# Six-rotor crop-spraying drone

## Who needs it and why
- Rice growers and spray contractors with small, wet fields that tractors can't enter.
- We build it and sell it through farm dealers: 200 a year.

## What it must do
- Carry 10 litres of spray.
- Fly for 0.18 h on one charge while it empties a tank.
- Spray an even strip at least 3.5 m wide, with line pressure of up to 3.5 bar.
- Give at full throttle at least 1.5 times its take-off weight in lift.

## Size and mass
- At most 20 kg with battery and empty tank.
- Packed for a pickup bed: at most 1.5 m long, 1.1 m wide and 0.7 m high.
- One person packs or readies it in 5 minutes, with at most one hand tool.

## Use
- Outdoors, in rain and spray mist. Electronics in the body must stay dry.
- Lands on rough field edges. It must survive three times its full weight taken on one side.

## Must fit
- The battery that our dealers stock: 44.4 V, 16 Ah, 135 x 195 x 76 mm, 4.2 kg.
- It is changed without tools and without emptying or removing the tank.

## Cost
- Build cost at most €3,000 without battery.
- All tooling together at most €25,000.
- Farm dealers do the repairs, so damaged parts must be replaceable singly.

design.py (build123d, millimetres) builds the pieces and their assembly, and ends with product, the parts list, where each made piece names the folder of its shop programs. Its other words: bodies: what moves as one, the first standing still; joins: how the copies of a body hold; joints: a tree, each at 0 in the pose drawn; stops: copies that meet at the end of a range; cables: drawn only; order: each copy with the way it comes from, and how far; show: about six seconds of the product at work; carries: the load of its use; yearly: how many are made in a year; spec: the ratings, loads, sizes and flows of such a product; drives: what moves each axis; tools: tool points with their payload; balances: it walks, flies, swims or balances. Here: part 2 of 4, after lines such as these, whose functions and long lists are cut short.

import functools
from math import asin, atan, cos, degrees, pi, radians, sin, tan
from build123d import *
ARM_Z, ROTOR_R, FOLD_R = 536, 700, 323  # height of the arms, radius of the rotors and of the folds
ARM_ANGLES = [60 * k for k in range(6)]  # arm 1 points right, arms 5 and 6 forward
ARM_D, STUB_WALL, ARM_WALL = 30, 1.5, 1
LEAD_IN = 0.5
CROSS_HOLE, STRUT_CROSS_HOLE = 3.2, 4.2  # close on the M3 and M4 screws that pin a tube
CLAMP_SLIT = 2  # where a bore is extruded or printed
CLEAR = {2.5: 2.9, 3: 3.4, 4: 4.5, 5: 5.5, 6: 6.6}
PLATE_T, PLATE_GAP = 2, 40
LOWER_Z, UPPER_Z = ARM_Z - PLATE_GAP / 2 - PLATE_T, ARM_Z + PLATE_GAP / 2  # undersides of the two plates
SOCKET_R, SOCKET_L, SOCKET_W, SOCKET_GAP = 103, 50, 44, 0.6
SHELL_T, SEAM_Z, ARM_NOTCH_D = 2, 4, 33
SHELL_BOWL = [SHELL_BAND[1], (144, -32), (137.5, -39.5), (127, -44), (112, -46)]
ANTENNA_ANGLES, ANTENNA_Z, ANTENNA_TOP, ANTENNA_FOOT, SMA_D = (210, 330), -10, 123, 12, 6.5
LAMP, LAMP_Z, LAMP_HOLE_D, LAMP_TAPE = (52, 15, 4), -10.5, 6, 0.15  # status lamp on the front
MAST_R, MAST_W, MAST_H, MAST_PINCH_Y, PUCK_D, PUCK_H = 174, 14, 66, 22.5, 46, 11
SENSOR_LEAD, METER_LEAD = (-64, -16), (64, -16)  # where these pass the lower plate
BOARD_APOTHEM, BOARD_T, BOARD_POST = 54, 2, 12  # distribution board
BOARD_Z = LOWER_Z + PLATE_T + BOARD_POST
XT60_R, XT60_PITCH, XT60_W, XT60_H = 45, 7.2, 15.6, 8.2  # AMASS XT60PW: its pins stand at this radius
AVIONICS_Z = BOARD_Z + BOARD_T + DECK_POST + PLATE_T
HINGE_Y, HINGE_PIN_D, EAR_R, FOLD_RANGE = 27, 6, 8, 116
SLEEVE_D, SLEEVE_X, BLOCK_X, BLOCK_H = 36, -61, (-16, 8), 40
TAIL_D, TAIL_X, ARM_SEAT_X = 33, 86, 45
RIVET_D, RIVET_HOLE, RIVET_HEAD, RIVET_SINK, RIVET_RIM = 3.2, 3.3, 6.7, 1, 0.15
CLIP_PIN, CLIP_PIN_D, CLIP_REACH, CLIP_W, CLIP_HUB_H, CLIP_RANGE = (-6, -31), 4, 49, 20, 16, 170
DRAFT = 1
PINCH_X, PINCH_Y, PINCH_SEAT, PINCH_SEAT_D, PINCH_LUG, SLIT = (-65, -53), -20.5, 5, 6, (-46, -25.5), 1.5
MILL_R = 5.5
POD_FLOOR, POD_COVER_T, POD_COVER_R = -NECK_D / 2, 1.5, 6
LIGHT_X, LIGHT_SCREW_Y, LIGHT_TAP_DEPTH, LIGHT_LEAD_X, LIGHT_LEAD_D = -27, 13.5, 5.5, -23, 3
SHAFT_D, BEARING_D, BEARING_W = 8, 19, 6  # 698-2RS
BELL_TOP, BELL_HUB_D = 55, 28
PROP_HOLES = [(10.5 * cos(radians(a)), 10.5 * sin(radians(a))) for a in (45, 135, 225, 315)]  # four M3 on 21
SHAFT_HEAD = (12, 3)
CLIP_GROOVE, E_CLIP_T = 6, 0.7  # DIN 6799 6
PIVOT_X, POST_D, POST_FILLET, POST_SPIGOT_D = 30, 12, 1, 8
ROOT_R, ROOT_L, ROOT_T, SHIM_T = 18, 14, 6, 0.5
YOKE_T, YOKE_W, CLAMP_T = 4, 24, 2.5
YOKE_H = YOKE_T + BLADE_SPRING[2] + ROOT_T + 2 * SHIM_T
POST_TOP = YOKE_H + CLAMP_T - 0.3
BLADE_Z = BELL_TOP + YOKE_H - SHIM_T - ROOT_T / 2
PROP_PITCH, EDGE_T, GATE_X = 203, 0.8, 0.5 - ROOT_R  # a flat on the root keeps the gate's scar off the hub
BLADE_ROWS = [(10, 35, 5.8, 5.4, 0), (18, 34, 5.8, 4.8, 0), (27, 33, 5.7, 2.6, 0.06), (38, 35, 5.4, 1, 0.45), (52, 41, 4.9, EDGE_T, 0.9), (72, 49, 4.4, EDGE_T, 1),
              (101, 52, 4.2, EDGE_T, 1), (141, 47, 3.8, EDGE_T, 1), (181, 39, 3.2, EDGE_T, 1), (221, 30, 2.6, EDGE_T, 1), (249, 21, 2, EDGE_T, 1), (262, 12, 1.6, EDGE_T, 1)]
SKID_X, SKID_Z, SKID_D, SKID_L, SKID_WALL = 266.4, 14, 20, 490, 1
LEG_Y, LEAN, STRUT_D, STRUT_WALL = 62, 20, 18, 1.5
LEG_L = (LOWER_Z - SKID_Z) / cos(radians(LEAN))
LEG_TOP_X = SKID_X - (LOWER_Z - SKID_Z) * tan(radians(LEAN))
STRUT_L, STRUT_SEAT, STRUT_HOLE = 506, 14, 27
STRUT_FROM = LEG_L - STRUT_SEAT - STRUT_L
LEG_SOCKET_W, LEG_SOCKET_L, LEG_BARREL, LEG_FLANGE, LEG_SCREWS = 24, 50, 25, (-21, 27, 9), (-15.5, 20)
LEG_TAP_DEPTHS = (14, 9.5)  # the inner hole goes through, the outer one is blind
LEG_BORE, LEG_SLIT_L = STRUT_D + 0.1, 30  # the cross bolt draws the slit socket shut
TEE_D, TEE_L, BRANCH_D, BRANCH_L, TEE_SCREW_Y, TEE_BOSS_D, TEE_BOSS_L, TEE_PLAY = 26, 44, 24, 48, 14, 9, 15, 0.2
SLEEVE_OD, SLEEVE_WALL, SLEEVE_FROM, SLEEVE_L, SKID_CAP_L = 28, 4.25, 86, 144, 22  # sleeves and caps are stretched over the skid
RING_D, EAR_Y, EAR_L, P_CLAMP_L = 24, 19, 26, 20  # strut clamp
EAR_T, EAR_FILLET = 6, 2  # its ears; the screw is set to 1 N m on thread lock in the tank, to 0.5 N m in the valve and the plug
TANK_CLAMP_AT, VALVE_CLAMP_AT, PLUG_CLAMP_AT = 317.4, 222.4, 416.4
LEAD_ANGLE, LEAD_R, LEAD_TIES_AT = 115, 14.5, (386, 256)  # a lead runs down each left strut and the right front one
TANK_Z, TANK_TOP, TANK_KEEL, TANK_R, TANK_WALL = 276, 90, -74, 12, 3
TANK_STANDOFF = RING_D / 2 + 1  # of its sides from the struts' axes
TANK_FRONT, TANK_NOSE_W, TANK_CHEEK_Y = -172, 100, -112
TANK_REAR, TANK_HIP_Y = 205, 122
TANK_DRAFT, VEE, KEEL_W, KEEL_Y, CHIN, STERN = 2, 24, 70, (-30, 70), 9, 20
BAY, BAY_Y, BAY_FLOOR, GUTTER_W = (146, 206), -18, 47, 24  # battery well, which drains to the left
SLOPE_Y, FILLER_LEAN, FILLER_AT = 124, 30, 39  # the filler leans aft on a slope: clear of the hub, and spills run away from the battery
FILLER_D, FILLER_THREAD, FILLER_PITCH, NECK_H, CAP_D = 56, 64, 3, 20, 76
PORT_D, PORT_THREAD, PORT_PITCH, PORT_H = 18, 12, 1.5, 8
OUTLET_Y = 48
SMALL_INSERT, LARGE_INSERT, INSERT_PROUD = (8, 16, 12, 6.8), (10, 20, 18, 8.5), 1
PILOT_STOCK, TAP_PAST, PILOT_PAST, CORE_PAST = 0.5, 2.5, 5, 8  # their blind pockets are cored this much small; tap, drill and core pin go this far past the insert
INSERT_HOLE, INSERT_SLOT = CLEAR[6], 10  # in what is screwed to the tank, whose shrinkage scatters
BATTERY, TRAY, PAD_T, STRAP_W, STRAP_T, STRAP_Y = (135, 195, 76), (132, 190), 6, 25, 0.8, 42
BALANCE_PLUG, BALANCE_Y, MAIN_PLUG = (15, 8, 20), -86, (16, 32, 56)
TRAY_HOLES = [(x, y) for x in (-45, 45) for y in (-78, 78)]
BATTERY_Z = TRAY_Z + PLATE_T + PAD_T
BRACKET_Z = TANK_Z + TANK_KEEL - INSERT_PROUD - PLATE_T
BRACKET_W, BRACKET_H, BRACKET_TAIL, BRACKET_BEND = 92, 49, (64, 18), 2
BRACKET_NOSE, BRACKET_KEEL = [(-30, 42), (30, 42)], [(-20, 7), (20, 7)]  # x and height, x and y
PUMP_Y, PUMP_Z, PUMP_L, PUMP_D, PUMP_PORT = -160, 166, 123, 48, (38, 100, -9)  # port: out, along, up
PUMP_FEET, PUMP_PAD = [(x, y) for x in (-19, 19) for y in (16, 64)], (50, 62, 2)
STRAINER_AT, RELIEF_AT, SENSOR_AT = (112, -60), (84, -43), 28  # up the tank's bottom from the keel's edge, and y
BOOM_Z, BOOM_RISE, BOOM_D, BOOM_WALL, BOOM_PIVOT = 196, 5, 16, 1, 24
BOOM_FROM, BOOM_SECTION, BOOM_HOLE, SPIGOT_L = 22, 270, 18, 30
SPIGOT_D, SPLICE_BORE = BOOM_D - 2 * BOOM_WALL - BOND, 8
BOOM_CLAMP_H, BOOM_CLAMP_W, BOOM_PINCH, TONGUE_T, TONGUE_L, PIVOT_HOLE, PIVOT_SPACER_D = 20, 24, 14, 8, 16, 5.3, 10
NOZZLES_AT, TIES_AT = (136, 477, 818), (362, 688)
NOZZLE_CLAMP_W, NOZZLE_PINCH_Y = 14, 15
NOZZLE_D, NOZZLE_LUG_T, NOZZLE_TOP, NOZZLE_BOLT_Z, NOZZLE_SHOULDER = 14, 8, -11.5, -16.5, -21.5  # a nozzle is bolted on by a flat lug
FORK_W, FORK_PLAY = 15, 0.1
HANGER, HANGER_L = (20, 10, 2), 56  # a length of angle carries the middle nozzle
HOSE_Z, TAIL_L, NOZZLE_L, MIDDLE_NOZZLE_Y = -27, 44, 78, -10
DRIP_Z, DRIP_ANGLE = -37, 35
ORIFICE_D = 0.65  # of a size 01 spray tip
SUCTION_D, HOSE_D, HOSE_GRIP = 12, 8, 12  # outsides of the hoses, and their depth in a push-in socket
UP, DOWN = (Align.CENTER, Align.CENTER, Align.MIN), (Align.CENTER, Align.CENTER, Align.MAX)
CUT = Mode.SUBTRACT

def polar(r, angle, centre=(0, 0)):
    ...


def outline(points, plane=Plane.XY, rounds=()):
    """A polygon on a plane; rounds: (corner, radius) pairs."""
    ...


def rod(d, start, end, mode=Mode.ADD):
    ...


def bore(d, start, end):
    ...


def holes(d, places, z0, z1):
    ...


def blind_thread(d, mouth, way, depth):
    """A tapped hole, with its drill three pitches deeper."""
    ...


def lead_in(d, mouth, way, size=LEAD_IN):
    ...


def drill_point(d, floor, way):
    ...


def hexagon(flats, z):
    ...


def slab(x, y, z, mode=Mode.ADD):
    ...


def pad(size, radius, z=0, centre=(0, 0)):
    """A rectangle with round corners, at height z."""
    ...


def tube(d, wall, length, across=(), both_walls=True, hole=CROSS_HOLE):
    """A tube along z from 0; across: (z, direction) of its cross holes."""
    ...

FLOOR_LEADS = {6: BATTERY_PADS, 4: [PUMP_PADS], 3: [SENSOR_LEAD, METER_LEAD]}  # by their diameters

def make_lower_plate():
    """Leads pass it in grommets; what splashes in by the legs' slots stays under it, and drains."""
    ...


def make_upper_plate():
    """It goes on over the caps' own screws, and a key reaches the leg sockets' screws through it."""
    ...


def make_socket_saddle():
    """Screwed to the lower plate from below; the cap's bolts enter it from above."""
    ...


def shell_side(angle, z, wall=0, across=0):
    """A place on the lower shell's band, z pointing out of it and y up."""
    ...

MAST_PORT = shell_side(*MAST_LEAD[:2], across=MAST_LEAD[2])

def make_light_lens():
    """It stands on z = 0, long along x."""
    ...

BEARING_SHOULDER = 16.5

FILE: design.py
# ================================================================ propeller
PIVOTS = [(PIVOT_X, 0), (-PIVOT_X, 0)]
YOKE_BOSS = 2 * (PIVOT_X - ROOT_R - 0.1)


def yoke_plan():
    with BuildSketch() as plan:
        SlotCenterToCenter(2 * PIVOT_X, YOKE_W)
    return plan.sketch


def make_propeller_hub():
    with BuildPart() as hub:
        extrude(yoke_plan(), YOKE_T)
        for x, y in PIVOTS:
            rod(POST_D - 0.1, (x, y, 0), (x, y, YOKE_H))
        fillet([edge for edge in hub.edges().filter_by(GeomType.CIRCLE).filter_by_position(Axis.Z, YOKE_T - 0.1, YOKE_T + 0.1) if edge.radius < POST_D / 2], POST_FILLET)
        Box(YOKE_BOSS, YOKE_W, YOKE_H, align=UP)
        for x, y in PIVOTS:
            rod(POST_SPIGOT_D - 0.05, (x, y, YOKE_H), (x, y, POST_TOP))
        chamfer(hub.edges().group_by(Axis.Z)[-1], 0.3)
        holes(SHAFT_HEAD[0], [(0, 0)], 0, YOKE_H)
        lead_in(SHAFT_HEAD[0], (0, 0, 0), (0, 0, 1))
        holes(CLEAR[3], PROP_HOLES, 0, YOKE_H)
        holes(4, PIVOTS, 0, POST_TOP)
    return hub.part


def make_propeller_clamp_plate():
    with BuildPart() as plate:
        extrude(yoke_plan(), CLAMP_T)
        holes(CLEAR[3], PROP_HOLES, 0, CLAMP_T)
        holes(POST_SPIGOT_D, PIVOTS, 0, CLAMP_T)
        holes(8, [(0, 0)], 0, CLAMP_T)
    return plate.part


def blade_point(row, along, up, hand):
    """A point of a blade's section: along is 0 at the leading edge and 1 at the trailing one, up is square to the chord."""
    x, chord, *_, share = row
    twist = share * atan(PROP_PITCH / (2 * pi * (x + PIVOT_X)))
    ahead = chord * (0.5 - along - 0.1 * share)
    return Vector(x, hand * (ahead * cos(twist) - up * sin(twist)), ahead * sin(twist) + up * cos(twist))


def blade_section(row, hand):
    """A nearly flat-bottomed aerofoil with a land at each edge; toward the root the lands grow until it is a flat bar."""
    _, _, thickness, land, twisted = row
    swell = [(0, 0), (0.08, 0.6), (0.3, 1), (0.6, 0.75), (0.85, 0.33), (1, 0)]
    back = 0.5 + 0.35 * twisted
    sides = [[blade_point(row, along, way * (land / 2 + share * full * (thickness - land)), hand) for along, full in swell] for way, share in ((1, back), (-1, 1 - back))]
    curves = [Edge.make_spline(points, parameters=[0, 0.12, 0.35, 0.62, 0.85, 1]) for points in sides]
    lands = [Edge.make_three_point_arc(sides[0][k], blade_point(row, along, 0, hand), sides[1][k]) for k, along in ((0, -0.05 * land / row[1]), (-1, 1 + 0.05 * land / row[1]))]
    return Face(Wire([curves[0], lands[1], curves[1], lands[0]]))


@functools.cache
def blade_blank(hand):
    """As moulded, with the eye cored small."""
    with BuildPart() as part:
        with BuildSketch():
            Circle(ROOT_R)
            with Locations((ROOT_L / 2, 0)):
                Rectangle(ROOT_L, 2 * ROOT_R)
            Circle(POST_D / 2 - 0.25, mode=CUT)
            with Locations((GATE_X - ROOT_R, 0)):
                Rectangle(2 * ROOT_R, 2 * ROOT_R, mode=CUT)
        extrude(amount=ROOT_T / 2, both=True, taper=DRAFT)
        loft([blade_section(row, hand) for row in BLADE_ROWS])
    return part.part


def blade(hand):
    """Blades are paired by weight, and each rotor is balanced with its pair before it goes on its arm."""
    with BuildPart() as part:
        add(blade_blank(hand))
        holes(POST_D, [(0, 0)], -ROOT_T, ROOT_T)
    return part.part


def make_anticlockwise_blade():
    return blade(1)


def make_clockwise_blade():
    return blade(-1)


# ================================================================ landing gear
def along_strut(across, down):
    """A point of the leg socket's section, measured from where the strut's axis meets the plate."""
    return polar(across, LEAN, polar(down, LEAN - 90))


LEG_SOCKET_SECTION = [(LEG_FLANGE[0], 0), (LEG_FLANGE[0], -LEG_FLANGE[2]), along_strut(-LEG_BARREL / 2, 12), along_strut(-LEG_BARREL / 2, LEG_SOCKET_L),
                      along_strut(LEG_BARREL / 2, LEG_SOCKET_L), along_strut(LEG_BARREL / 2, 30), (LEG_FLANGE[1], -LEG_FLANGE[2]), (LEG_FLANGE[1], 0)]


def xz(point, y=0):
    return point[0], y, point[1]


def make_leg_socket():
    cross = along_strut(0, STRUT_SEAT + STRUT_HOLE)
    with BuildPart() as socket:
        extrude(outline(LEG_SOCKET_SECTION, Plane.XZ, [(corner, MILL_R if k in (2, 5) else 1.5) for k, corner in enumerate(LEG_SOCKET_SECTION)]), LEG_SOCKET_W / 2, both=True)
        bore(LEG_BORE, xz(along_strut(0, STRUT_SEAT)), xz(along_strut(0, LEG_SOCKET_L)))
        drill_point(LEG_BORE, xz(along_strut(0, STRUT_SEAT)), xz(along_strut(0, -1)))
        lead_in(LEG_BORE, xz(along_strut(0, LEG_SOCKET_L)), xz(along_strut(0, -1)))
        bore(STRUT_CROSS_HOLE, xz(cross, -LEG_SOCKET_W), xz(cross, LEG_SOCKET_W))
        with Locations(Rot(0, -LEAN, 0)):
            slab((-LEG_BARREL, LEG_BARREL), (-SLIT / 2, SLIT / 2), (-LEG_SOCKET_L, LEG_SLIT_L - LEG_SOCKET_L), CUT)
        holes(4, [(LEG_SCREWS[0], 0)], -LEG_TAP_DEPTHS[0], 0)
        blind_thread(4, (LEG_SCREWS[1], 0, 0), (0, 0, -1), LEG_TAP_DEPTHS[1])
    return socket.part


def make_leg_strut():
    return tube(STRUT_D, STRUT_WALL, STRUT_L, [(z, (0, 1, 0)) for z in (STRUT_HOLE, STRUT_L - STRUT_HOLE)], hole=STRUT_CROSS_HOLE)


def make_skid():
    return tube(SKID_D, SKID_WALL, SKID_L, [(SKID_L / 2 + side * LEG_Y + TEE_SCREW_Y, (1, 0, 0)) for side in (-1, 1)])


def tee_body():
    """The skid runs along y, the strut up z; a boss under each screw's head and nut."""
    cross = STRUT_FROM + STRUT_HOLE
    with BuildPart() as tee:
        rod(TEE_D, (0, -TEE_L / 2, 0), (0, TEE_L / 2, 0))
        rod(BRANCH_D, (0, 0, 0), (0, 0, BRANCH_L))
        rod(TEE_BOSS_D, (0, -BRANCH_D / 2 - 0.5, cross), (0, BRANCH_D / 2 + 0.5, cross))
        with Locations([Plane(origin=(0, TEE_SCREW_Y, 0), z_dir=(side, 0, 0)) for side in (-1, 1)]):
            Cone(TEE_BOSS_D / 2 + 0.5, TEE_BOSS_D / 2, TEE_BOSS_L, align=UP)
    return tee.part


def make_skid_tee():
    cross = STRUT_FROM + STRUT_HOLE
    with BuildPart() as tee:
        add(tee_body())
        bore(SKID_D + TEE_PLAY, (0, -TEE_L, 0), (0, TEE_L, 0))
        bore(STRUT_D + TEE_PLAY, (0, 0, STRUT_FROM), (0, 0, BRANCH_L))
        bore(STRUT_CROSS_HOLE, (0, -TEE_D, cross), (0, TEE_D, cross))
        bore(CROSS_HOLE, (-TEE_D, TEE_SCREW_Y, 0), (TEE_D, TEE_SCREW_Y, 0))
    return tee.part


def make_skid_sleeve():
    return tube(SLEEVE_OD, SLEEVE_WALL, SLEEVE_L)


def make_skid_cap():
    with BuildPart() as cap:
        Cylinder(SLEEVE_OD / 2, SKID_CAP_L, align=UP)
        fillet(cap.edges().sort_by(Axis.Z)[-1], 6)
        Cylinder(SLEEVE_OD / 2 - SLEEVE_WALL, SKID_L / 2 - SLEEVE_FROM - SLEEVE_L, align=UP, mode=CUT)
    return cap.part


def p_clamp_section():
    back = -RING_D / 2
    with BuildSketch() as section:
        Circle(RING_D / 2)
        Polygon((back, 0), (back + 2 * EAR_T + CLAMP_SLIT, 0), (back + 2 * EAR_T + CLAMP_SLIT, EAR_L), (back, EAR_L), align=None)
        fillet(section.vertices().filter_by_position(Axis.Y, STRUT_D / 2, EAR_Y), EAR_FILLET)
        Circle(STRUT_D / 2, mode=CUT)
    return section.sketch


def make_strut_clamp():
    """A P-shaped clamp: its one screw shuts it on the strut and holds the tank, the valve or the battery plug."""
    with BuildPart() as clamp:
        extrude(p_clamp_section(), P_CLAMP_L / 2, both=True)
        slab((EAR_T - RING_D / 2, EAR_T + CLAMP_SLIT - RING_D / 2), (0, EAR_L), (-P_CLAMP_L, P_CLAMP_L), CUT)
        bore(CLEAR[5], (-RING_D, EAR_Y, 0), (RING_D, EAR_Y, 0))
    return clamp.part


# ================================================================ tank
def strut_x(z):
    return SKID_X - (z - SKID_Z) * tan(radians(LEAN))


LEGS = [Rot(0, 0, a) * Pos(SKID_X, y, SKID_Z) * Rot(0, -LEAN, 0) for a in (0, 180) for y in (-LEG_Y, LEG_Y)]  # right front, right rear, left rear, left front
TANK = Pos(0, 0, TANK_Z)
TANK_CLAMPS = [leg * Pos(0, 0, TANK_CLAMP_AT) * Rot(180 * (k % 2), 0, 0) for k, leg in enumerate(LEGS)]
VALVE_CLAMP = LEGS[0] * Pos(0, 0, VALVE_CLAMP_AT) * Rot(0, 180, 0)
PLUG_CLAMP = LEGS[3] * Pos(0, 0, PLUG_CLAMP_AT) * Rot(0, 180, 0)


def on_vee(side, up, y):
    """A place on the tank's sloping bottom: z points out of the tank, x up the slope."""
    return Rot(0, 0, 90 - 90 * side) * Pos(KEEL_W / 2, side * y, TANK_Z + TANK_KEEL) * Rot(0, -VEE, 0) * Pos(up, 0, 0) * Rot(180, 0, 0)


# places on the tank's skin, z pointing out of it
NOSE = Pos(0, TANK_FRONT + TANK_R, TANK_Z) * Rot(90 + TANK_DRAFT, 0, 0) * Pos(0, 0, TANK_R)
NOSE_INSERTS = [NOSE * Pos(x, BRACKET_Z + up - TANK_Z, 0) for x, up in BRACKET_NOSE]
KEEL_INSERTS = [Pos(x, y, TANK_Z + TANK_KEEL) * Rot(180, 0, 0) for x, y in BRACKET_KEEL]
SIDE_INSERTS = [clamp * Pos(-TANK_STANDOFF, EAR_Y, 0) * Rot(0, 90, 0) for clamp in TANK_CLAMPS]
BAY_INSERTS = [Pos(x, BAY_Y + y, TANK_Z + BAY_FLOOR) for x, y in TRAY_HOLES]
STRAINER = on_vee(-1, *STRAINER_AT)
SENSOR = Pos(0, KEEL_Y[1], TANK_Z + TANK_KEEL) * Rot(STERN, 0, 0) * Pos(0, SENSOR_AT, 0) * Rot(180, 0, 0)
UNIT_EAR = 20
UNIT_INSERTS = [unit * Pos(0, -UNIT_EAR, 0) for unit in (STRAINER, SENSOR)]
TANK_INSERTS = {LARGE_INSERT: SIDE_INSERTS, SMALL_INSERT: BAY_INSERTS + NOSE_INSERTS + KEEL_INSERTS + UNIT_INSERTS}
PORTS = [Pos(0, OUTLET_Y, TANK_Z + TANK_KEEL) * Rot(0, 180, 0), on_vee(1, *RELIEF_AT)]
SLOPE = Pos(0, SLOPE_Y, TANK_TOP - TANK_R) * Rot(-FILLER_LEAN, 0, 0)  # on the tank's core
FILLER = TANK * SLOPE * Pos(0, FILLER_AT, TANK_R)
TANK_HOLES = [*[(place, PORT_D) for place in PORTS], (FILLER, FILLER_D)]
TANK_THREADS = [(place, d, length + TAP_PAST, pilot, length + PILOT_PAST) for (d, length, _, pilot), places in TANK_INSERTS.items() for place in places]


def tank_facets():
    """The planes that bound the tank's core, a rounding's radius inside its skin; the upper sides follow the struts."""
    side = strut_x(TANK_Z) - (TANK_STANDOFF + TANK_R) / cos(radians(LEAN))
    right = [(TANK_NOSE_W / 2, TANK_FRONT + TANK_R), (side, TANK_CHEEK_Y), (side, TANK_HIP_Y), (TANK_NOSE_W / 2, TANK_REAR - TANK_R)]
    belt = [Vector(p) for p in right + [(-x, y) for x, y in right[::-1]]]
    facets = [Plane(SLOPE)]
    for a, b in zip(belt, belt[1:] + belt[:1]):
        out = (b - a).cross(Vector(0, 0, 1)).normalized()
        for lean in (LEAN if abs(out.X) > 0.99 else TANK_DRAFT, -TANK_DRAFT):
            facets.append(Plane(a, z_dir=out + Vector(0, 0, tan(radians(lean)))))
    for edge, slope in (((KEEL_W / 2, 0), VEE), ((-KEEL_W / 2, 0), VEE), ((0, KEEL_Y[0]), CHIN), ((0, KEEL_Y[1]), STERN)):
        out = Vector(edge).normalized() * sin(radians(slope)) - Vector(0, 0, cos(radians(slope)))
        facets.append(Plane(Vector(*edge, TANK_KEEL) - out * TANK_R, z_dir=out))
    return facets


@functools.cache
def tank_body(wall=0):
    """The tank's outside, or with a wall its inside: the core with every edge rounded, less the battery's well and its gutter."""
    with BuildPart() as body:
        slab((-SKID_X, SKID_X), (TANK_FRONT, TANK_REAR), (TANK_KEEL + TANK_R, TANK_TOP - TANK_R))
        for facet in tank_facets():
            split(bisect_by=facet, keep=Keep.BOTTOM)
        offset(amount=TANK_R - wall, kind=Kind.ARC)
        whole = body.edges()
        with BuildPart(mode=CUT) as well:
            with BuildSketch(Plane((0, BAY_Y, BAY_FLOOR - wall))) as plan:
                RectangleRounded(*[size + 2 * wall for size in BAY], 12 + wall)
                with Locations((0, -BAY_Y)):
                    Rectangle(SKID_X, GUTTER_W + 2 * wall, align=(Align.MAX, Align.CENTER))
                fillet(plan.vertices().sort_by_distance((-BAY[0] / 2, -BAY_Y, 0))[:2], 14 - wall)
            extrude(amount=TANK_TOP - BAY_FLOOR + 2 * TANK_WALL, taper=-3)
            fillet(well.faces().sort_by(Axis.Z)[0].edges(), 4 + wall)
        rim = [edge for edge in body.faces().sort_by(Axis.Z)[-1].edges() if abs(edge.center().X) < BAY[0] and abs(edge.center().Y - BAY_Y - BAY[1] / 2) < TANK_R]
        fillet(rim, 7 - wall)
    return body.part


def make_tank_insert(d, length, flange, pilot):
    """z = 0 on the tank's skin. What is screwed on bears on the flange, not on the plastic; the locking teeth under the flange are not drawn"""
    with BuildPart() as insert:
        Cylinder(d / 2, length, align=DOWN)
        chamfer(insert.edges().sort_by(Axis.Z)[0], (d - pilot) / 2 + 0.1)
        Cylinder(flange / 2, INSERT_PROUD, align=UP)
        holes(5, [(0, 0)], -length, INSERT_PROUD)
    return insert.part


@functools.cache
def core_pin(size, wall):
    """The room of an insert's pocket as moulded, or with a wall the boss round it."""
    _, length, _, pilot = size
    with BuildPart() as pin:
        rod(pilot - PILOT_STOCK + 2 * wall, (0, 0, INSERT_PROUD), (0, 0, -length - CORE_PAST - wall))
        fillet(pin.edges().sort_by(Axis.Z)[0], 2 + wall)
    return pin.part


def core_pins(wall=0):
    """In the tank's own coordinates."""
    return [TANK.inverse() * place * core_pin(size, wall) for size, places in TANK_INSERTS.items() for place in places]


@functools.cache
def tank_blank():
    """As moulded: the wall runs on over the end of each core pin, so no fixing pierces it."""
    with BuildPart() as tank:
        add(tank_body())
        with BuildPart(mode=CUT):
            add(tank_body(TANK_WALL))
            add(core_pins(TANK_WALL), mode=CUT)
        add(core_pins(), mode=CUT)
    return tank.part


def make_tank():
    with BuildPart() as tank:
        add(tank_blank())
        for place, d in TANK_HOLES:
            with Locations(TANK.inverse() * place):
                Cylinder(d / 2, 3 * TANK_WALL, mode=CUT)
        for place, d, depth, pilot, pilot_depth in TANK_THREADS:
            with Locations(TANK.inverse() * place):
                Cylinder(d / 2, 2 * depth, mode=CUT)
                Cylinder(pilot / 2, 2 * pilot_depth, mode=CUT)
                drill_point(pilot, (0, 0, -pilot_depth), (0, 0, -1))
    return tank.part


NECK_OUTSIDE = [(FILLER_D / 2 - 0.1, -TANK_WALL), (FILLER_D / 2 - 0.1, 0), (CAP_D / 2 - 2, 0), (CAP_D / 2 - 2, 3), (FILLER_THREAD / 2 - 2.2, 3), (FILLER_THREAD / 2 - 2.2, 9),
                (FILLER_THREAD / 2, 9), (FILLER_THREAD / 2, NECK_H - 2), (FILLER_THREAD / 2 - 2, NECK_H)]
NECK_BORE = 50


def make_filler_neck():
    with BuildPart() as neck:
        revolve(outline([(NECK_BORE / 2, -TANK_WALL), *NECK_OUTSIDE, (NECK_BORE / 2, NECK_H)], Plane.XZ), Axis.Z)
    return neck.part


CAP_FROM, CAP_ROOF, CAP_T, CAP_RELIEF, GASKET_T = 6, NECK_H + 1.6, 4, 4.5, 2
FLUTES, FLUTE_D, FLUTE_DEPTH, FLUTE_FROM = 10, 14, 2, CAP_FROM + 6
STEM_D, VENT_D, VENT_HOLES = 3, 2, [polar(3.8, a) for a in (0, 120, 240)]
CAP_OUTSIDE = [(CAP_D / 2, CAP_FROM), (CAP_D / 2, CAP_ROOF + CAP_T - 2), (CAP_D / 2 - 2, CAP_ROOF + CAP_T)]


def make_filler_cap():
    """The small holes let air in as the tank empties; the umbrella valve under them keeps the liquid in."""
    with BuildPart() as cap:
        revolve(outline([(FILLER_THREAD / 2, CAP_FROM), *CAP_OUTSIDE, (STEM_D / 2, CAP_ROOF + CAP_T), (STEM_D / 2, CAP_ROOF), (FILLER_THREAD / 2, CAP_ROOF)], Plane.XZ), Axis.Z)
        holes(VENT_D, VENT_HOLES, CAP_ROOF, CAP_ROOF + CAP_T)
        holes(FLUTE_D, [polar((CAP_D + FLUTE_D) / 2 - FLUTE_DEPTH, k * 360 / FLUTES) for k in range(FLUTES)], FLUTE_FROM, CAP_ROOF + CAP_T)
    return cap.part


def make_vent_valve():
    """Its rim lies on z = 0; the bulb on its stem keeps it in the roof."""
    r = STEM_D / 2
    with BuildPart() as valve:
        revolve(outline([(0, -2), (3, -1.8), (6.5, -0.5), (6.5, 0), (5.5, 0), (5, -0.4), (r, -0.7), (r, CAP_T), (r + 0.5, CAP_T), (r - 0.5, CAP_T + 2), (0, CAP_T + 2)], Plane.XZ), Axis.Z)
    return valve.part


GASKET_D = (FILLER_THREAD + 0.6, NECK_BORE - 2)


def make_cap_gasket():
    return tube(GASKET_D[0], (GASKET_D[0] - GASKET_D[1]) / 2, GASKET_T)


PORT_OUTSIDE = [(PORT_D / 2 - 0.1, -TANK_WALL), (PORT_D / 2 - 0.1, 0), (13, 0), (13, 3), (10, PORT_H)]


def make_port_boss():
    with BuildPart() as boss:
        revolve(outline([(PORT_THREAD / 2, -TANK_WALL), *PORT_OUTSIDE, (PORT_THREAD / 2, PORT_H)], Plane.XZ), Axis.Z)
    return boss.part


def push_in(d, root, mouth, passage):
    """A stem that ends in a push-in socket for a hose of this outside diameter."""
    run = (Vector(mouth) - Vector(root)).normalized()
    rod(passage + 5, root, Vector(mouth) - run * HOSE_GRIP)
    rod(d + 4, Vector(mouth) - run * (HOSE_GRIP + 2), mouth)
    bore(d, Vector(mouth) - run * HOSE_GRIP, mouth)
    bore(passage, root, mouth)


def port_stem():
    """M12 x 1.5 with a sealing face on z = 0; the unit swivels on it."""
    rod(PORT_THREAD, (0, 0, -PORT_STEM), (0, 0, 0))
    extrude(hexagon(17, 0), 4)


PORT_STEM, COCK_Z, COCK_PLUG_D, COCK_BORE = 9, 13, 14, 6.5
COCK_OUT, COCK_SPOUT = ((0, 0, COCK_Z), (26, 0, COCK_Z)), (-17, 0, 28)


def make_cock_body():
    """Three-way cock in the sump: to the strainer, shut, or to the spout that drains the tank."""
    elbow = (COCK_SPOUT[0], 0, COCK_Z)
    with BuildPart() as body:
        port_stem()
        rod(14, (0, 0, 0), (0, 0, COCK_Z))
        rod(20, (0, -10, COCK_Z), (0, 10, COCK_Z))
        rod(10, (0, 0, COCK_Z), elbow)
        rod(11, (COCK_SPOUT[0], 0, COCK_Z - 6), COCK_SPOUT)
        push_in(SUCTION_D, *COCK_OUT, COCK_BORE)
        bore(COCK_BORE, (0, 0, -PORT_STEM), (0, 0, COCK_Z))
        bore(COCK_BORE, (0, 0, COCK_Z), elbow)
        bore(7.5, (COCK_SPOUT[0], 0, COCK_Z - 4), COCK_SPOUT)
        bore(COCK_PLUG_D + 0.1, (0, -8, COCK_Z), (0, 10, COCK_Z))
    return body.part


def make_cock_lever():
    """Its plug has an L-shaped passage; the wings lie aft."""
    with BuildPart() as lever:
        rod(COCK_PLUG_D, (0, -7.9, 0), (0, 11, 0))
        with BuildSketch(Plane.XZ.offset(-11)):
            Circle(COCK_PLUG_D / 2 + 1)
            SlotOverall(26, 5)
        extrude(amount=-5)
        bore(COCK_BORE, (0, 0, -COCK_PLUG_D), (0, 0, 4))
        bore(COCK_BORE - 0.3, (0, 0, 0), (COCK_PLUG_D, 0, 0))
    return lever.part


RELIEF_Z = 11
RELIEF_IN, RELIEF_OUT = ((-2, 0, RELIEF_Z), (-22, 0, 29)), ((0, 0, RELIEF_Z), (0, -28, RELIEF_Z))


def make_relief_valve():
    """The pump's flow passes through it; over 3.5 bar it spills into the tank, under the liquid. Poppet and spring, in the long barrel, are not drawn"""
    with BuildPart() as valve:
        port_stem()
        rod(14, (0, 0, 0), (0, 0, RELIEF_Z))
        rod(18, (-12, 0, RELIEF_Z), (24, 0, RELIEF_Z))
        rod(13, (24, 0, RELIEF_Z), (36, 0, RELIEF_Z))
        for port in (RELIEF_IN, RELIEF_OUT):
            push_in(HOSE_D, *port, 5)
        bore(10, (-6, 0, RELIEF_Z), (6, 0, RELIEF_Z))
        bore(5, (0, 0, -PORT_STEM), (0, 0, 3))
    return valve.part


def make_battery_plate():
    with BuildPart() as plate:
        extrude(pad(TRAY, 10), PLATE_T)
        for y in (-STRAP_Y, STRAP_Y):
            extrude(pad((90, 50), 10, centre=(0, y * 0.8)), PLATE_T, mode=CUT)
        with BuildSketch():
            for x, y in TRAY_HOLES:
                with Locations((x, y)):
                    SlotOverall(INSERT_SLOT, INSERT_HOLE, rotation=degrees(atan(y / x)))
        extrude(amount=PLATE_T, mode=CUT)
    return plate.part


def make_battery_pad():
    with BuildPart() as foam:
        extrude(pad(TRAY, 10), PAD_T)
        holes(14, TRAY_HOLES, 0, PAD_T)
    return foam.part


def make_battery():
    with BuildPart() as pack:
        Box(*BATTERY, align=UP)
        fillet(pack.edges().filter_by(Axis.Z), 8)
        chamfer(pack.faces().filter_by(Plane.XY).edges(), 1.5)
        extrude(pad(BALANCE_PLUG, 2, BATTERY[2], (0, BALANCE_Y)), -6, mode=CUT)
    return pack.part


def make_balance_plug():
    with BuildPart() as plug:
        extrude(pad(BALANCE_PLUG, 2), BALANCE_PLUG[2], taper=4)
        extrude(pad(BALANCE_PLUG, 2), -6)
    return plug.part


def make_battery_strap():
    """A loop of hook-and-loop webbing round the pack and its plate."""
    low, high, half = -PLATE_T - PAD_T, BATTERY[2], BATTERY[0] / 2
    with BuildPart() as strap:
        with BuildSketch(Plane.XZ):
            with Locations((0, (low + high) / 2)):
                RectangleRounded(2 * (half + STRAP_T), high - low + 2 * STRAP_T, 1.5 + STRAP_T)
                RectangleRounded(2 * half, high - low, 1.5, mode=CUT)
        extrude(amount=STRAP_W / 2, both=True)
    return strap.part


def make_battery_plug():
    """An anti-spark pair in its holder on a strut clamp's ear, z along the strut; the battery's half, which pulls out downward, is drawn as one with the rest"""
    with BuildPart() as plug:
        extrude(pad(MAIN_PLUG, 4, -MAIN_PLUG[2] / 2, (-MAIN_PLUG[0] / 2, 0)), MAIN_PLUG[2])
        slab((-MAIN_PLUG[0], 0), (-MAIN_PLUG[1], MAIN_PLUG[1]), (7.6, 8.4), CUT)
        extrude(pad([size - 2 for size in MAIN_PLUG], 3, 7, (-MAIN_PLUG[0] / 2, 0)), 2)
        bore(5, (0, 0, 0), (-9, 0, 0))
    return plug.part


BRACKET_FACE = NOSE * Pos(0, 0, INSERT_PROUD)  # the back of its front plate
BRACKET_HEEL_Y = BRACKET_FACE.position.Y + (BRACKET_FACE.position.Z - BRACKET_Z - PLATE_T) * tan(radians(TANK_DRAFT))
PUMP_HOLES = [(x, PUMP_Y + y) for x, y in PUMP_FEET]


def bracket_plan():
    width, tail = BRACKET_TAIL
    return [(BRACKET_W / 2, TANK_FRONT - 10), (BRACKET_W / 2, -140), (width / 2, -60), (width / 2, tail), (-width / 2, tail), (-width / 2, -60), (-BRACKET_W / 2, -140), (-BRACKET_W / 2, TANK_FRONT - 10)]


def make_pump_bracket():
    """A shelf under the tank for the pump and the middle nozzle, bent up in front of the tank's nose; z = 0 on its underside."""
    heel = (BRACKET_HEEL_Y, PLATE_T)
    outer = (BRACKET_HEEL_Y - PLATE_T * tan(radians(45 - TANK_DRAFT / 2)), 0)
    top = polar(BRACKET_H - PLATE_T, 90 + TANK_DRAFT, heel)
    tail = BRACKET_TAIL[1]
    with BuildPart() as bracket:
        extrude(outline([(tail, 0), (tail, PLATE_T), heel, top, polar(PLATE_T, 180 + TANK_DRAFT, top), outer], Plane.YZ,
                        [(heel, BRACKET_BEND), (outer, BRACKET_BEND + PLATE_T)]), BRACKET_W / 2, both=True)
        extrude(outline(bracket_plan(), rounds=[(corner, 6) for corner in bracket_plan()[3:5]]), 2 * BRACKET_H, mode=Mode.INTERSECT)
        holes(CLEAR[4], PUMP_HOLES, 0, PLATE_T)
        with BuildSketch():
            with Locations(BRACKET_KEEL):
                SlotOverall(INSERT_SLOT, INSERT_HOLE, rotation=90)
        extrude(amount=PLATE_T, mode=CUT)
        with Locations([Pos(0, 0, -BRACKET_Z) * place for place in NOSE_INSERTS]):
            Cylinder(INSERT_HOLE / 2, 10, mode=CUT)
    return bracket.part


HANGER_Y = MIDDLE_NOZZLE_Y + NOZZLE_LUG_T / 2
HANGER_BOLT = NOZZLE_TOP - NOZZLE_BOLT_Z
HANGER_SCREWS = [(-x, y - HANGER_Y) for x, y in BRACKET_KEEL]

def make_nozzle_hanger():
    """Its long leg lies on z = 0, against the bracket; the nozzle's lug is bolted to the short one."""
    long, short, wall = HANGER
    with BuildPart() as hanger:
        extrude(outline([(0, 0), (long, 0), (long, wall), (wall, wall), (wall, short), (0, short)], Plane.YZ), HANGER_L / 2, both=True)
        holes(INSERT_HOLE, HANGER_SCREWS, 0, wall)
        bore(CROSS_HOLE, (0, 0, HANGER_BOLT), (0, wall, HANGER_BOLT))
    return hanger.part


PUMP_PAD_Y = (PUMP_FEET[0][1] + PUMP_FEET[1][1]) / 2


def make_pump_pad():
    with BuildPart() as rubber:
        extrude(pad(PUMP_PAD, 4, centre=(0, PUMP_PAD_Y)), PUMP_PAD[2])
        holes(CLEAR[4], PUMP_FEET, 0, PUMP_PAD[2])
    return rubber.part


PUMP_HEAD_Y, PUMP_HEAD_SCREWS = 88, [(x, z) for x in (-19, 19) for z in (-19, 19)]


def make_pump_housing():
    """Motor can with its stator and controller, foot and crank room; y runs aft from its front."""
    foot = BRACKET_Z - PUMP_PAD[2] - PUMP_Z
    with BuildPart() as pump:
        rod(PUMP_D, (0, 0, 0), (0, PUMP_HEAD_Y, 0))
        fillet(pump.edges().sort_by(Axis.Y)[0], 5)
        extrude(pad(PUMP_PAD, 4, foot, (0, PUMP_PAD_Y)), -10)
        with BuildSketch(Plane.XZ.offset(-PUMP_HEAD_Y)):
            RectangleRounded(50, 50, 10)
        extrude(amount=12)
        for x, z in PUMP_HEAD_SCREWS:
            bore(3, (x, PUMP_HEAD_Y - 12, z), (x, PUMP_HEAD_Y, z))
        bore(25, (0, 18, 0), (0, 58, 0))
        bore(6.1, (0, 10, 0), (0, 70, 0))
        bore(36, (0, 68, 0), (0, PUMP_HEAD_Y, 0))
        holes(4, PUMP_FEET, foot - 8, foot)
    return pump.part


def make_pump_rotor():
    """Magnet rotor and shaft, with the eccentric bearing that rocks the diaphragm's plate."""
    with BuildPart() as rotor:
        rod(6, (0, 10.1, 0), (0, 80, 0))
        rod(24, (0, 20, 0), (0, 56, 0))
        rod(22, (1.5, 72, 0), (1.5, 80, 0))
    return rotor.part


def make_pump_head():
    out, y, z = PUMP_PORT
    with BuildPart() as head:
        with BuildSketch(Plane.XZ.offset(-PUMP_HEAD_Y)):
            RectangleRounded(50, 50, 10)
        extrude(amount=PUMP_HEAD_Y - PUMP_L + 8)
        rod(34, (0, PUMP_L - 8, 0), (0, PUMP_L, 0))
        bore(32, (0, PUMP_HEAD_Y + 2, 0), (0, y + 6, 0))
        for x, up in PUMP_HEAD_SCREWS:
            bore(CLEAR[3], (x, PUMP_HEAD_Y, up), (x, PUMP_L, up))
        push_in(SUCTION_D, (-10, y, z), (-out, y, z), 7)
        push_in(HOSE_D, (10, y, z), (out, y, z), 5)
    return head.part


STRAINER_IN, STRAINER_OUT = ((0, 0, 10), (0, 26, 10)), ((0, 0, 26), (-26, 0, 31))


def make_line_strainer():
    """A head with a mesh bowl; it hangs by one ear under the tank."""
    with BuildPart() as strainer:
        extrude(pad((16, 34), 7, INSERT_PROUD, (0, -11)), 3)
        rod(22, (0, 0, 0), (0, 0, 18))
        rod(25, (0, 0, 18), (0, 0, 36))
        fillet(strainer.edges().sort_by(Axis.Z)[-1], 5)
        for port in (STRAINER_IN, STRAINER_OUT):
            push_in(SUCTION_D, *port, 6.5)
        bore(16, (0, 0, 5), (0, 0, 33))
        holes(CLEAR[5], [(0, -UNIT_EAR)], 0, 5)
    return strainer.part


METER_IN, METER_STEM, METER_R = ((0, 0, 8), (0, 0, 29)), 6, 10.5


def make_flow_meter():
    """It screws into the valve's inlet, so it counts only what goes to the nozzles; the pick-up faces the strut."""
    with BuildPart() as meter:
        rod(PORT_THREAD, (0, 0, -METER_STEM), (0, 0, 0))
        rod(2 * METER_R, (0, 0, 0), (0, 0, 15))
        slab((-METER_R - 4, 0), (-5, 5), (2, 13))
        push_in(HOSE_D, *METER_IN, 5)
        bore(5, (0, 0, -METER_STEM), (0, 0, 8))
        bore(15, (0, 0, 3), (0, 0, 12))
    return meter.part


def make_level_sensor():
    with BuildPart() as sensor:
        Cylinder(14, 9, align=UP)
        chamfer(sensor.edges().sort_by(Axis.Z)[-1], 2)
        extrude(pad((16, 28), 7, INSERT_PROUD, (0, -14)), 3)
        holes(CLEAR[5], [(0, -UNIT_EAR)], 0, 5)
    return sensor.part


VALVE = LEGS[0] * Pos(RING_D, EAR_Y, VALVE_CLAMP_AT + 14)
VALVE_TOP = 14
VALVE_LEFT, VALVE_RIGHT = ((0, 0, -31), (-30, 0, -31)), ((0, 0, -31), (0, 0, -54))


def make_valve_body():
    """Threaded inlet above the plug, the two booms' outlets below it."""
    with BuildPart() as body:
        rod(18, (0, 0, -37), (0, 0, VALVE_TOP))
        rod(20, (0, -10, 0), (0, 10, 0))
        rod(11, (0, 0, -14), (-RING_D / 2, 0, -14))
        for port in (VALVE_LEFT, VALVE_RIGHT):
            push_in(HOSE_D, *port, 5)
        bore(5, (0, 0, -33), (0, 0, VALVE_TOP))
        bore(PORT_THREAD, (0, 0, VALVE_TOP - METER_STEM - 0.5), (0, 0, VALVE_TOP))
        bore(12.1, (0, -10, 0), (0, 7, 0))
        bore(5, (-RING_D / 2, 0, -14), (-4, 0, -14))
        rod(3, (-5.5, -10, 6.5), (-5.5, -14, 6.5))  # stop for the lever
    return body.part


def make_valve_lever():
    with BuildPart() as lever:
        rod(12, (0, 6.9, 0), (0, -11, 0))
        with BuildSketch(Plane.XZ.offset(11)):
            Circle(6)
            with Locations((15, 0)):
                SlotCenterToCenter(24, 6)
        extrude(amount=3)
        bore(5, (0, 0, -7), (0, 0, 7))
    return lever.part


# ================================================================ booms
FORK_BACK, FORK_TIP, FORK_JAW = BOOM_PIVOT - BOOM_D / 2 - 0.1, BOOM_PIVOT + 8, TONGUE_T / 2 + 0.05
BOOM_PINCH_AT = polar(-BOOM_PINCH, LEAN)


def boom_clamp_section():
    half, back = BOOM_CLAMP_H / 2, -(BOOM_PINCH + 5.5) / cos(radians(LEAN))
    lean = half * tan(radians(LEAN))
    corners = [(back + lean, -half), (FORK_TIP, -half), (FORK_TIP, -FORK_JAW), (FORK_BACK, -FORK_JAW), (FORK_BACK, FORK_JAW), (FORK_TIP, FORK_JAW), (FORK_TIP, half), (back - lean, half)]
    return outline(corners, Plane.XZ, [(corners[k], 2) for k in (0, 1, 6, 7)])


def make_boom_clamp():
    """Pinched on a front strut. The fork's screw clamps the boom's heel on the lower jaw, through a spacer in the upper one; it is slackened to fold the boom."""
    with BuildPart() as clamp:
        extrude(boom_clamp_section(), BOOM_CLAMP_W / 2, both=True)
        bore(STRUT_D, xz(along_strut(0, -20)), xz(along_strut(0, 20)))
        slab((-30, 0), (-SLIT / 2, SLIT / 2), (-BOOM_CLAMP_H, BOOM_CLAMP_H), CUT)
        bore(CLEAR[4], xz(BOOM_PINCH_AT, -BOOM_CLAMP_W), xz(BOOM_PINCH_AT))
        bore(4, xz(BOOM_PINCH_AT), xz(BOOM_PINCH_AT, BOOM_CLAMP_W))
        holes(PIVOT_SPACER_D + 0.2, [(BOOM_PIVOT, 0)], 0, BOOM_CLAMP_H)
        holes(5, [(BOOM_PIVOT, 0)], -BOOM_CLAMP_H, 0)
    return clamp.part


# along the boom from the pivot: x, radius
HEEL_OUTSIDE = [(BOOM_FROM + SPIGOT_L, SPIGOT_D / 2 - LEAD_IN), (BOOM_FROM + SPIGOT_L - LEAD_IN, SPIGOT_D / 2), (BOOM_FROM, SPIGOT_D / 2), (BOOM_FROM, BOOM_D / 2), (-BOOM_D / 2 - 1, BOOM_D / 2)]


def boom_heel(hand):
    """x runs along the boom; the flat tongue lies level. Its one square corner is the open stop, its side the folded one."""
    r, level = BOOM_D / 2, Plane.XY.rotated((0, BOOM_RISE, 0))
    with BuildPart() as heel:
        revolve(outline([(HEEL_OUTSIDE[0][0], 0), *HEEL_OUTSIDE, (HEEL_OUTSIDE[-1][0], 0)]), Axis.X)
        with BuildSketch(level):
            with Locations((-r, 0)):
                Rectangle(2 * r, 4 * r)
            Circle(r, mode=CUT)
            with Locations((-r / 2, hand * r)):
                Rectangle(r, 2 * r, mode=CUT)
        extrude(amount=BOOM_D, both=True, mode=CUT)
        with Locations(level):
            for z in ((TONGUE_T / 2, BOOM_D), (-BOOM_D, -TONGUE_T / 2)):
                slab((-BOOM_D, TONGUE_L), (-BOOM_D, BOOM_D), z, CUT)
            Cylinder(PIVOT_HOLE / 2, 2 * BOOM_D, mode=CUT)
        holes(3, [(BOOM_FROM + BOOM_HOLE, 0)], -BOOM_D, BOOM_D)
    return heel.part


def make_right_boom_heel():
    return boom_heel(1)


def make_left_boom_heel():
    return boom_heel(-1)


def make_boom_tube():
    return tube(BOOM_D, BOOM_WALL, BOOM_SECTION, [(z, (1, 0, 0)) for z in (BOOM_HOLE, BOOM_SECTION - BOOM_HOLE)], both_walls=False)


def make_boom_splice():
    with BuildPart() as splice:
        Cylinder(SPIGOT_D / 2, 2 * SPIGOT_L)
        chamfer(splice.edges().filter_by(GeomType.CIRCLE), LEAD_IN)
        Cylinder(SPLICE_BORE / 2, 2 * SPIGOT_L, mode=CUT)
        for z in (-BOOM_HOLE, BOOM_HOLE):
            bore(3, (-BOOM_D, 0, z), (BOOM_D, 0, z))
    return splice.part


def make_boom_plug():
    with BuildPart() as plug:
        Cylinder(BOOM_D / 2, 3, align=UP)
        fillet(plug.edges().sort_by(Axis.Z)[-1], 1.5)
        Cylinder(BOOM_D / 2 - BOOM_WALL, 11, align=DOWN)
        with Locations([(0, 0, z) for z in (-3, -6, -9)]):  # ribs that the tube bends over
            Cylinder(BOOM_D / 2 - BOOM_WALL + 0.2, 0.6)
        Cylinder(BOOM_D / 2 - 2, 11, align=DOWN, mode=CUT)
    return plug.part


def nozzle_clamp_blank():
    """As moulded, along x: a slit ring with two ears behind, and a fork below for the nozzle's lug."""
    with BuildPart() as clamp:
        with BuildSketch(Plane.YZ):
            Circle(BOOM_D / 2 + 3.5)
            Rectangle(FORK_W, -NOZZLE_SHOULDER - 0.5, align=(Align.CENTER, Align.MAX))
            Polygon((0, -5), (NOZZLE_PINCH_Y + 4.5, -5), (NOZZLE_PINCH_Y + 4.5, 5), (0, 5), align=None)
            Circle(BOOM_D / 2, mode=CUT)
            Polygon((0, -0.7), (30, -0.7), (30, 0.7), (0, 0.7), align=None, mode=CUT)
        extrude(amount=NOZZLE_CLAMP_W / 2, both=True, taper=DRAFT / 2)
        with BuildSketch(Plane.YZ):
            with Locations((0, NOZZLE_TOP)):
                Rectangle(NOZZLE_LUG_T + FORK_PLAY, FORK_W, align=(Align.CENTER, Align.MAX))
        extrude(amount=NOZZLE_CLAMP_W / 2, both=True, taper=-DRAFT / 2, mode=CUT)
    return clamp.part


def make_nozzle_clamp():
    with BuildPart() as clamp:
        add(nozzle_clamp_blank())
        bore(CROSS_HOLE, (0, -FORK_W, NOZZLE_BOLT_Z), (0, FORK_W, NOZZLE_BOLT_Z))
        holes(CLEAR[3], [(0, NOZZLE_PINCH_Y)], -6, 6)
    return clamp.part


DRIP = Pos(0, 0, DRIP_Z) * Rot(0, -90 - DRIP_ANGLE, 0)  # the anti-drip valve's axis, inward and down
NOZZLE_IN, NOZZLE_OUT = (((0, 0, HOSE_Z), (side * TAIL_L, 0, HOSE_Z)) for side in (-1, 1))


def nozzle_body(outer_tail):
    """Liquid goes from the hose out along the valve's rim, past the diaphragm and back through its middle to the tip."""
    with BuildPart() as body:
        slab((-NOZZLE_D / 2, NOZZLE_D / 2), (-NOZZLE_LUG_T / 2, NOZZLE_LUG_T / 2), (HOSE_Z, NOZZLE_TOP))
        bore(CROSS_HOLE, (0, -NOZZLE_D, NOZZLE_BOLT_Z), (0, NOZZLE_D, NOZZLE_BOLT_Z))
        rod(NOZZLE_D, (0, 0, NOZZLE_SHOULDER), (0, 0, -62))
        rod(10.5, (-13, 0, HOSE_Z), (13, 0, HOSE_Z))
        with Locations(DRIP):
            rod(16, (0, 0, 0), (0, 0, 24))
        push_in(HOSE_D, *NOZZLE_IN, 5)
        if outer_tail:
            push_in(HOSE_D, *NOZZLE_OUT, 5)
        bore(5, (-1, 0, HOSE_Z), (9, 0, HOSE_Z))
        bore(5, (0, 0, DRIP_Z), (0, 0, -62))
        with Locations(DRIP):
            bore(13, (0, 0, 16), (0, 0, 24))
            rod(6, (0, 0, 16), (0, 0, 23.2))
            bore(2.5, (0, 0, 0), (0, 0, 24))
            bore(2.5, (5, 0, -10), (5, 0, 16))
    return body.part


def make_nozzle_body():
    return nozzle_body(True)


def make_end_nozzle_body():
    return nozzle_body(False)


def make_nozzle_diaphragm():
    with BuildPart() as diaphragm:
        rod(16, (0, 0, 24), (0, 0, 25))
        rod(8, (0, 0, 25), (0, 0, 27))
        rod(4, (0, 0, 27), (0, 0, 38))
    return diaphragm.part


def make_nozzle_valve_cap():
    with BuildPart() as cap:
        rod(23, (0, 0, 19), (0, 0, 32))
        chamfer(cap.edges().filter_by(GeomType.CIRCLE), 1.5)
        rod(12, (0, 0, 32), (0, 0, 41))
        with Locations((0, 0, 25.5)):
            with PolarLocations(12, 8):
                Cylinder(1.8, 14, mode=CUT)
        bore(16, (0, 0, 19), (0, 0, 25))
        bore(9, (0, 0, 25), (0, 0, 38))
    return cap.part


def make_nozzle_tip():
    """The green cap, with its strainer's room and its orifice."""
    with BuildPart() as tip:
        revolve(outline([(7, -57), (8.5, -57), (11, -62), (11, -68), (7, -75), (4, -NOZZLE_L), (ORIFICE_D / 2, -NOZZLE_L), (ORIFICE_D / 2, -74), (4, -71), (4, -62), (7, -62)], Plane.XZ), Axis.Z)
    return tip.part


def make_tie(tube_d, lead_d, reach):
    """A cable tie round a tube, which runs along x, and a hose or lead this far below its axis."""
    lead, lean = (0, -reach), degrees(asin((tube_d - lead_d) / 2 / reach))
    with BuildPart() as tie:
        with BuildSketch(Plane.YZ):
            for r, mode in ((1, Mode.ADD), (0, CUT)):
                with BuildSketch(mode=mode):
                    Circle(tube_d / 2 + r)
                    with Locations(lead):
                        Circle(lead_d / 2 + r)
                    Polygon(polar(tube_d / 2 + r, -lean), polar(lead_d / 2 + r, -lean, lead), polar(lead_d / 2 + r, 180 + lean, lead), polar(tube_d / 2 + r, 180 + lean), align=None)
        extrude(amount=2.4, both=True)
        slab((-3.5, 3.5), (tube_d / 2 + 0.2, tube_d / 2 + 5), (-2.5, 2.5))
    return tie.part


# ================================================================ standard parts
CAP_HEADS = {3: (5.5, 3, 2.5), 4: (7, 4, 3), 5: (8.5, 5, 4)}  # ISO 4762: head, height, key
BUTTON_HEADS = {2.5: (4.7, 1.4, 1.5), 3: (5.7, 1.65, 2), 4: (7.6, 2.2, 2.5), 5: (9.5, 2.75, 3)}  # ISO 7380
LOCK_NUTS = {3: (5.5, 2.4, 4), 4: (7, 3.2, 5), 5: (8, 4.7, 6.2)}  # ISO 10511: flats, height of the hexagon, height


@functools.cache
def make_cap_screw(d, length):
    head, height, key = CAP_HEADS[d]
    with BuildPart() as screw:
        Cylinder(head / 2, height, align=UP)
        Cylinder(d / 2, length, align=DOWN)
        extrude(hexagon(key, height), -0.55 * height, mode=CUT)
    return screw.part


@functools.cache
def make_button_screw(d, length):
    head, height, key = BUTTON_HEADS[d]
    with BuildPart() as screw:
        revolve(outline([(0, -length), (d / 2, -length), (d / 2, 0), (head / 2, 0), (head / 2, 0.2 * height), (0.4 * head, 0.65 * height), (0.22 * head, height), (0, height)], Plane.XZ), Axis.Z)
        extrude(hexagon(key, height), -0.6 * height, mode=CUT)
    return screw.part


def make_post_screw():
    """ISO 7380-2, M4 x 10: a button head on a flange."""
    with BuildPart() as screw:
        add(make_button_screw(4, 10))
        Cylinder(4.7, 0.8, align=UP)
    return screw.part


@functools.cache
def make_lock_nut(d):
    flats, hexagon_h, height = LOCK_NUTS[d]
    with BuildPart() as nut:
        extrude(hexagon(flats, 0), hexagon_h)
        Cylinder(0.47 * flats, height, align=UP)
        Cylinder(d / 2, height, align=UP, mode=CUT)
    return nut.part


@functools.cache
def make_washer(inside, outside, thickness):
    return tube(outside, (outside - inside) / 2, thickness)


@functools.cache
def make_standoff(length, stud):
    """M3, 5.5 across flats: tapped at the top, and below either tapped or with a stud."""
    with BuildPart() as standoff:
        extrude(hexagon(5.5, 0), length)
        holes(3, [(0, 0)], length - 6 if stud else 0, length)
        if stud:
            Cylinder(1.5, stud, align=DOWN)
    return standoff.part


def make_hinge_screw():
    """ISO 7379 shoulder screw 6 x 40, M5."""
    with BuildPart() as screw:
        Cylinder(5, 4.5, align=UP)
        Cylinder(HINGE_PIN_D / 2 - 0.015, BLOCK_H, align=DOWN)
        Cylinder(2.5, BLOCK_H + 9.5, align=DOWN)
        extrude(hexagon(3, 4.5), -2.5, mode=CUT)
    return screw.part


def make_clip_pin():
    """ISO 8752 spring pin, as driven in."""
    with BuildPart() as pin:
        Cylinder(CLIP_PIN_D / 2, BLOCK_H, align=UP)
        chamfer(pin.edges().filter_by(GeomType.CIRCLE), 0.4)
        holes(CLIP_PIN_D - 1.6, [(0, 0)], 0, BLOCK_H)
        slab((0, CLIP_PIN_D), (-0.2, 0.2), (0, BLOCK_H), CUT)
    return pin.part


def make_bearing_inner_ring():
    return tube(11.5, (11.5 - SHAFT_D) / 2, BEARING_W)


def make_bearing_outer_ring():
    """With the balls and seals, which stand back from its faces."""
    with BuildPart() as ring:
        Cylinder(BEARING_D / 2, BEARING_W, align=UP)
        holes(11.7, [(0, 0)], 0, BEARING_W)
        for z in (0, BEARING_W - 0.3):
            holes(BEARING_SHOULDER, [(0, 0)], z, z + 0.3)
    return ring.part


def make_e_clip():
    with BuildPart() as clip:
        with BuildSketch():
            Circle(6)
            Circle(CLIP_GROOVE / 2, mode=CUT)
            Polygon((0, -2.6), (7, -2.6), (7, 2.6), (0, 2.6), align=None, mode=CUT)
        extrude(amount=E_CLIP_T)
    return clip.part


def make_arm_rivet():
    """Countersunk and blind, as set; body and mandrel are drawn as one"""
    r, back = RIVET_D / 2, RIVET_RIM - (TAIL_D - ARM_D) / 2 - ARM_WALL
    with BuildPart() as rivet:
        revolve(outline([(0, RIVET_RIM), (RIVET_HEAD / 2, RIVET_RIM), (RIVET_HEAD / 2, 0), (r, -RIVET_SINK), (r, back), (2.3, back - 1.2), (r, back - RIVET_D), (0, back - RIVET_D - 1.3)],
                        Plane.XZ), Axis.Z)
    return rivet.part


def make_thin_nut(d, flats, height):
    with BuildPart() as nut:
        extrude(hexagon(flats, 0), height)
        holes(d, [(0, 0)], 0, height)
    return nut.part


# ================================================================ places
FLIP, ALONG_X, ALONG_Y, BACK = Rot(180, 0, 0), Rot(0, 90, 0), Rot(-90, 0, 0), Rot(0, 0, 180)
HUB = Pos(0, 0, ARM_Z)
ARMS = [HUB * Rot(0, 0, a) for a in ARM_ANGLES]
FOLDS = [arm * Pos(FOLD_R, 0, 0) for arm in ARMS]
PODS = [arm * Pos(ROTOR_R, 0, 0) for arm in ARMS]
LIGHTS = [pod * Pos(LIGHT_X, 0, POD_FLOOR) * Rot(0, 0, 90) * FLIP for pod in PODS]
BLADES = [[pod * turn * Pos(PIVOT_X, 0, BLADE_Z) for turn in (Location(), BACK)] for pod in PODS]
PLUGS = [Rot(0, 0, a) * Pos(XT60_R, 0, BOARD_Z + BOARD_T) for a in ARM_ANGLES]
MAST = ARMS[0] * Pos(MAST_R, 0, 0)
ANTENNAS = [HUB * shell_side(a, ANTENNA_Z) for a in ANTENNA_ANGLES]
STATUS = HUB * shell_side(270, LAMP_Z, -LAMP_TAPE)
AVIONICS = Pos(0, 0, AVIONICS_Z)
SIGNAL_GROMMETS = [*[Pos(x, y, LOWER_Z) for x, y in FLOOR_LEADS[3]], Pos(*METER_LEAD, ARM_Z + SHELL_BOWL[-1][1]), HUB * MAST_PORT * Pos(0, 0, -SHELL_T)]
LEG_TOPS = [Rot(0, 0, a) * Pos(LEG_TOP_X, y, LOWER_Z) for a in (0, 180) for y in (-LEG_Y, LEG_Y)]
SKIDS = [Rot(0, 0, a) * Pos(SKID_X, 0, SKID_Z) * Rot(0, -LEAN, 0) for a in (0, 180)]
SKID_ENDS = [skid * Rot(0, 0, a) * ALONG_Y for skid in SKIDS for a in (0, 180)]
OUTWARD = [leg * (ALONG_Y if k % 2 else FLIP * ALONG_Y) for k, leg in enumerate(LEGS)]  # z points fore or aft, away from the other strut
CROSS_BOLTS = [[leg * Pos(0, 0, at) * leg.inverse() * out for leg, out in zip(LEGS, OUTWARD)] for at in (LEG_L - STRUT_SEAT - STRUT_HOLE, STRUT_FROM + STRUT_HOLE)]
CROSS_SEATS = (LEG_SOCKET_W / 2, BRANCH_D / 2 + 0.5)
SKID_BOLTS = [leg * Pos(0, TEE_SCREW_Y, 0) * ALONG_X for leg in LEGS]
STRUT_CLAMPS = [*TANK_CLAMPS, VALVE_CLAMP, PLUG_CLAMP]
CLAMP_SCREWS = [clamp * Pos(-RING_D / 2 + 2 * EAR_T + CLAMP_SLIT, EAR_Y, 0) * ALONG_X for clamp in STRUT_CLAMPS]
TANK_SCREWS = [place * Pos(0, 0, INSERT_PROUD + grip) for places, grip in ((BAY_INSERTS + NOSE_INSERTS, PLATE_T), (KEEL_INSERTS, PLATE_T + HANGER[2]), (UNIT_INSERTS, 3)) for place in places]
BATTERY_PLUG = PLUG_CLAMP * Pos(-RING_D / 2, EAR_Y, 0)
PACK = Pos(0, BAY_Y, BATTERY_Z)
PUMP = Pos(0, PUMP_Y, PUMP_Z)
COCK, RELIEF = (port * Pos(0, 0, PORT_H) for port in PORTS)
METER = VALVE * Pos(0, 0, VALVE_TOP)
BOOM_ROOTS = [Rot(0, 0, a) * Pos(strut_x(BOOM_Z), y, BOOM_Z) for a, y in ((0, -LEG_Y), (180, LEG_Y))]  # right, left
BOOMS = [root * Pos(BOOM_PIVOT, 0, 0) * Rot(0, -BOOM_RISE, 0) for root in BOOM_ROOTS]
SECTIONS = [boom * Pos(BOOM_FROM + k * BOOM_SECTION, 0, 0) * Rot(180 * (k % 2), 0, 0) * ALONG_X for boom in BOOMS for k in range(3)]
BOOM_SCREWS = [section * Pos(BOOM_D / 2, 0, z) * ALONG_X for k, section in enumerate(SECTIONS) for z in (BOOM_HOLE, BOOM_SECTION - BOOM_HOLE)[:1 if k % 3 == 2 else 2]]
NOZZLES = [boom * Pos(x, 0, 0) for boom in BOOMS for x in NOZZLES_AT] + [Pos(0, MIDDLE_NOZZLE_Y, BRACKET_Z - NOZZLE_TOP) * BACK]
NOZZLE_CLAMPS = [nozzle * Rot(0, 0, 180 * (k // 3)) for k, nozzle in enumerate(NOZZLES[:6])]
NOZZLE_BOLTS = [place * Pos(0, 0, NOZZLE_BOLT_Z) * FLIP * ALONG_Y for place in (*NOZZLE_CLAMPS, NOZZLES[6])]
THROUGH_NOZZLES, END_NOZZLES = (0, 1, 3, 4, 6), (2, 5)
LEAD_RUNS = [LEGS[3] * Rot(0, 0, LEAD_ANGLE), LEGS[2] * Rot(0, 0, -LEAD_ANGLE), LEGS[0] * Rot(0, 0, 40)]  # the pump's, the level sensor's, the flow meter's
PROP_TOP = BELL_TOP + YOKE_H + CLAMP_T


def each(shape, places):
    return [place * shape for place in places]


def spots(points, z, turn=Location()):
    return [Pos(x, y, z) * turn for x, y in points]


def within(frames, places):
    return [frame * place for frame in frames for place in places]


if __name__ == "__main__":
    lens = make_light_lens()
    assembly = Compound(children=[
        Pos(0, 0, LOWER_Z) * make_lower_plate(),  # Lower plate-1
        Pos(0, 0, UPPER_Z) * make_upper_plate(),  # Upper plate-1
        *each(make_socket_saddle(), within(ARMS, [Pos(SOCKET_R, 0, 0)])),  # Socket saddle
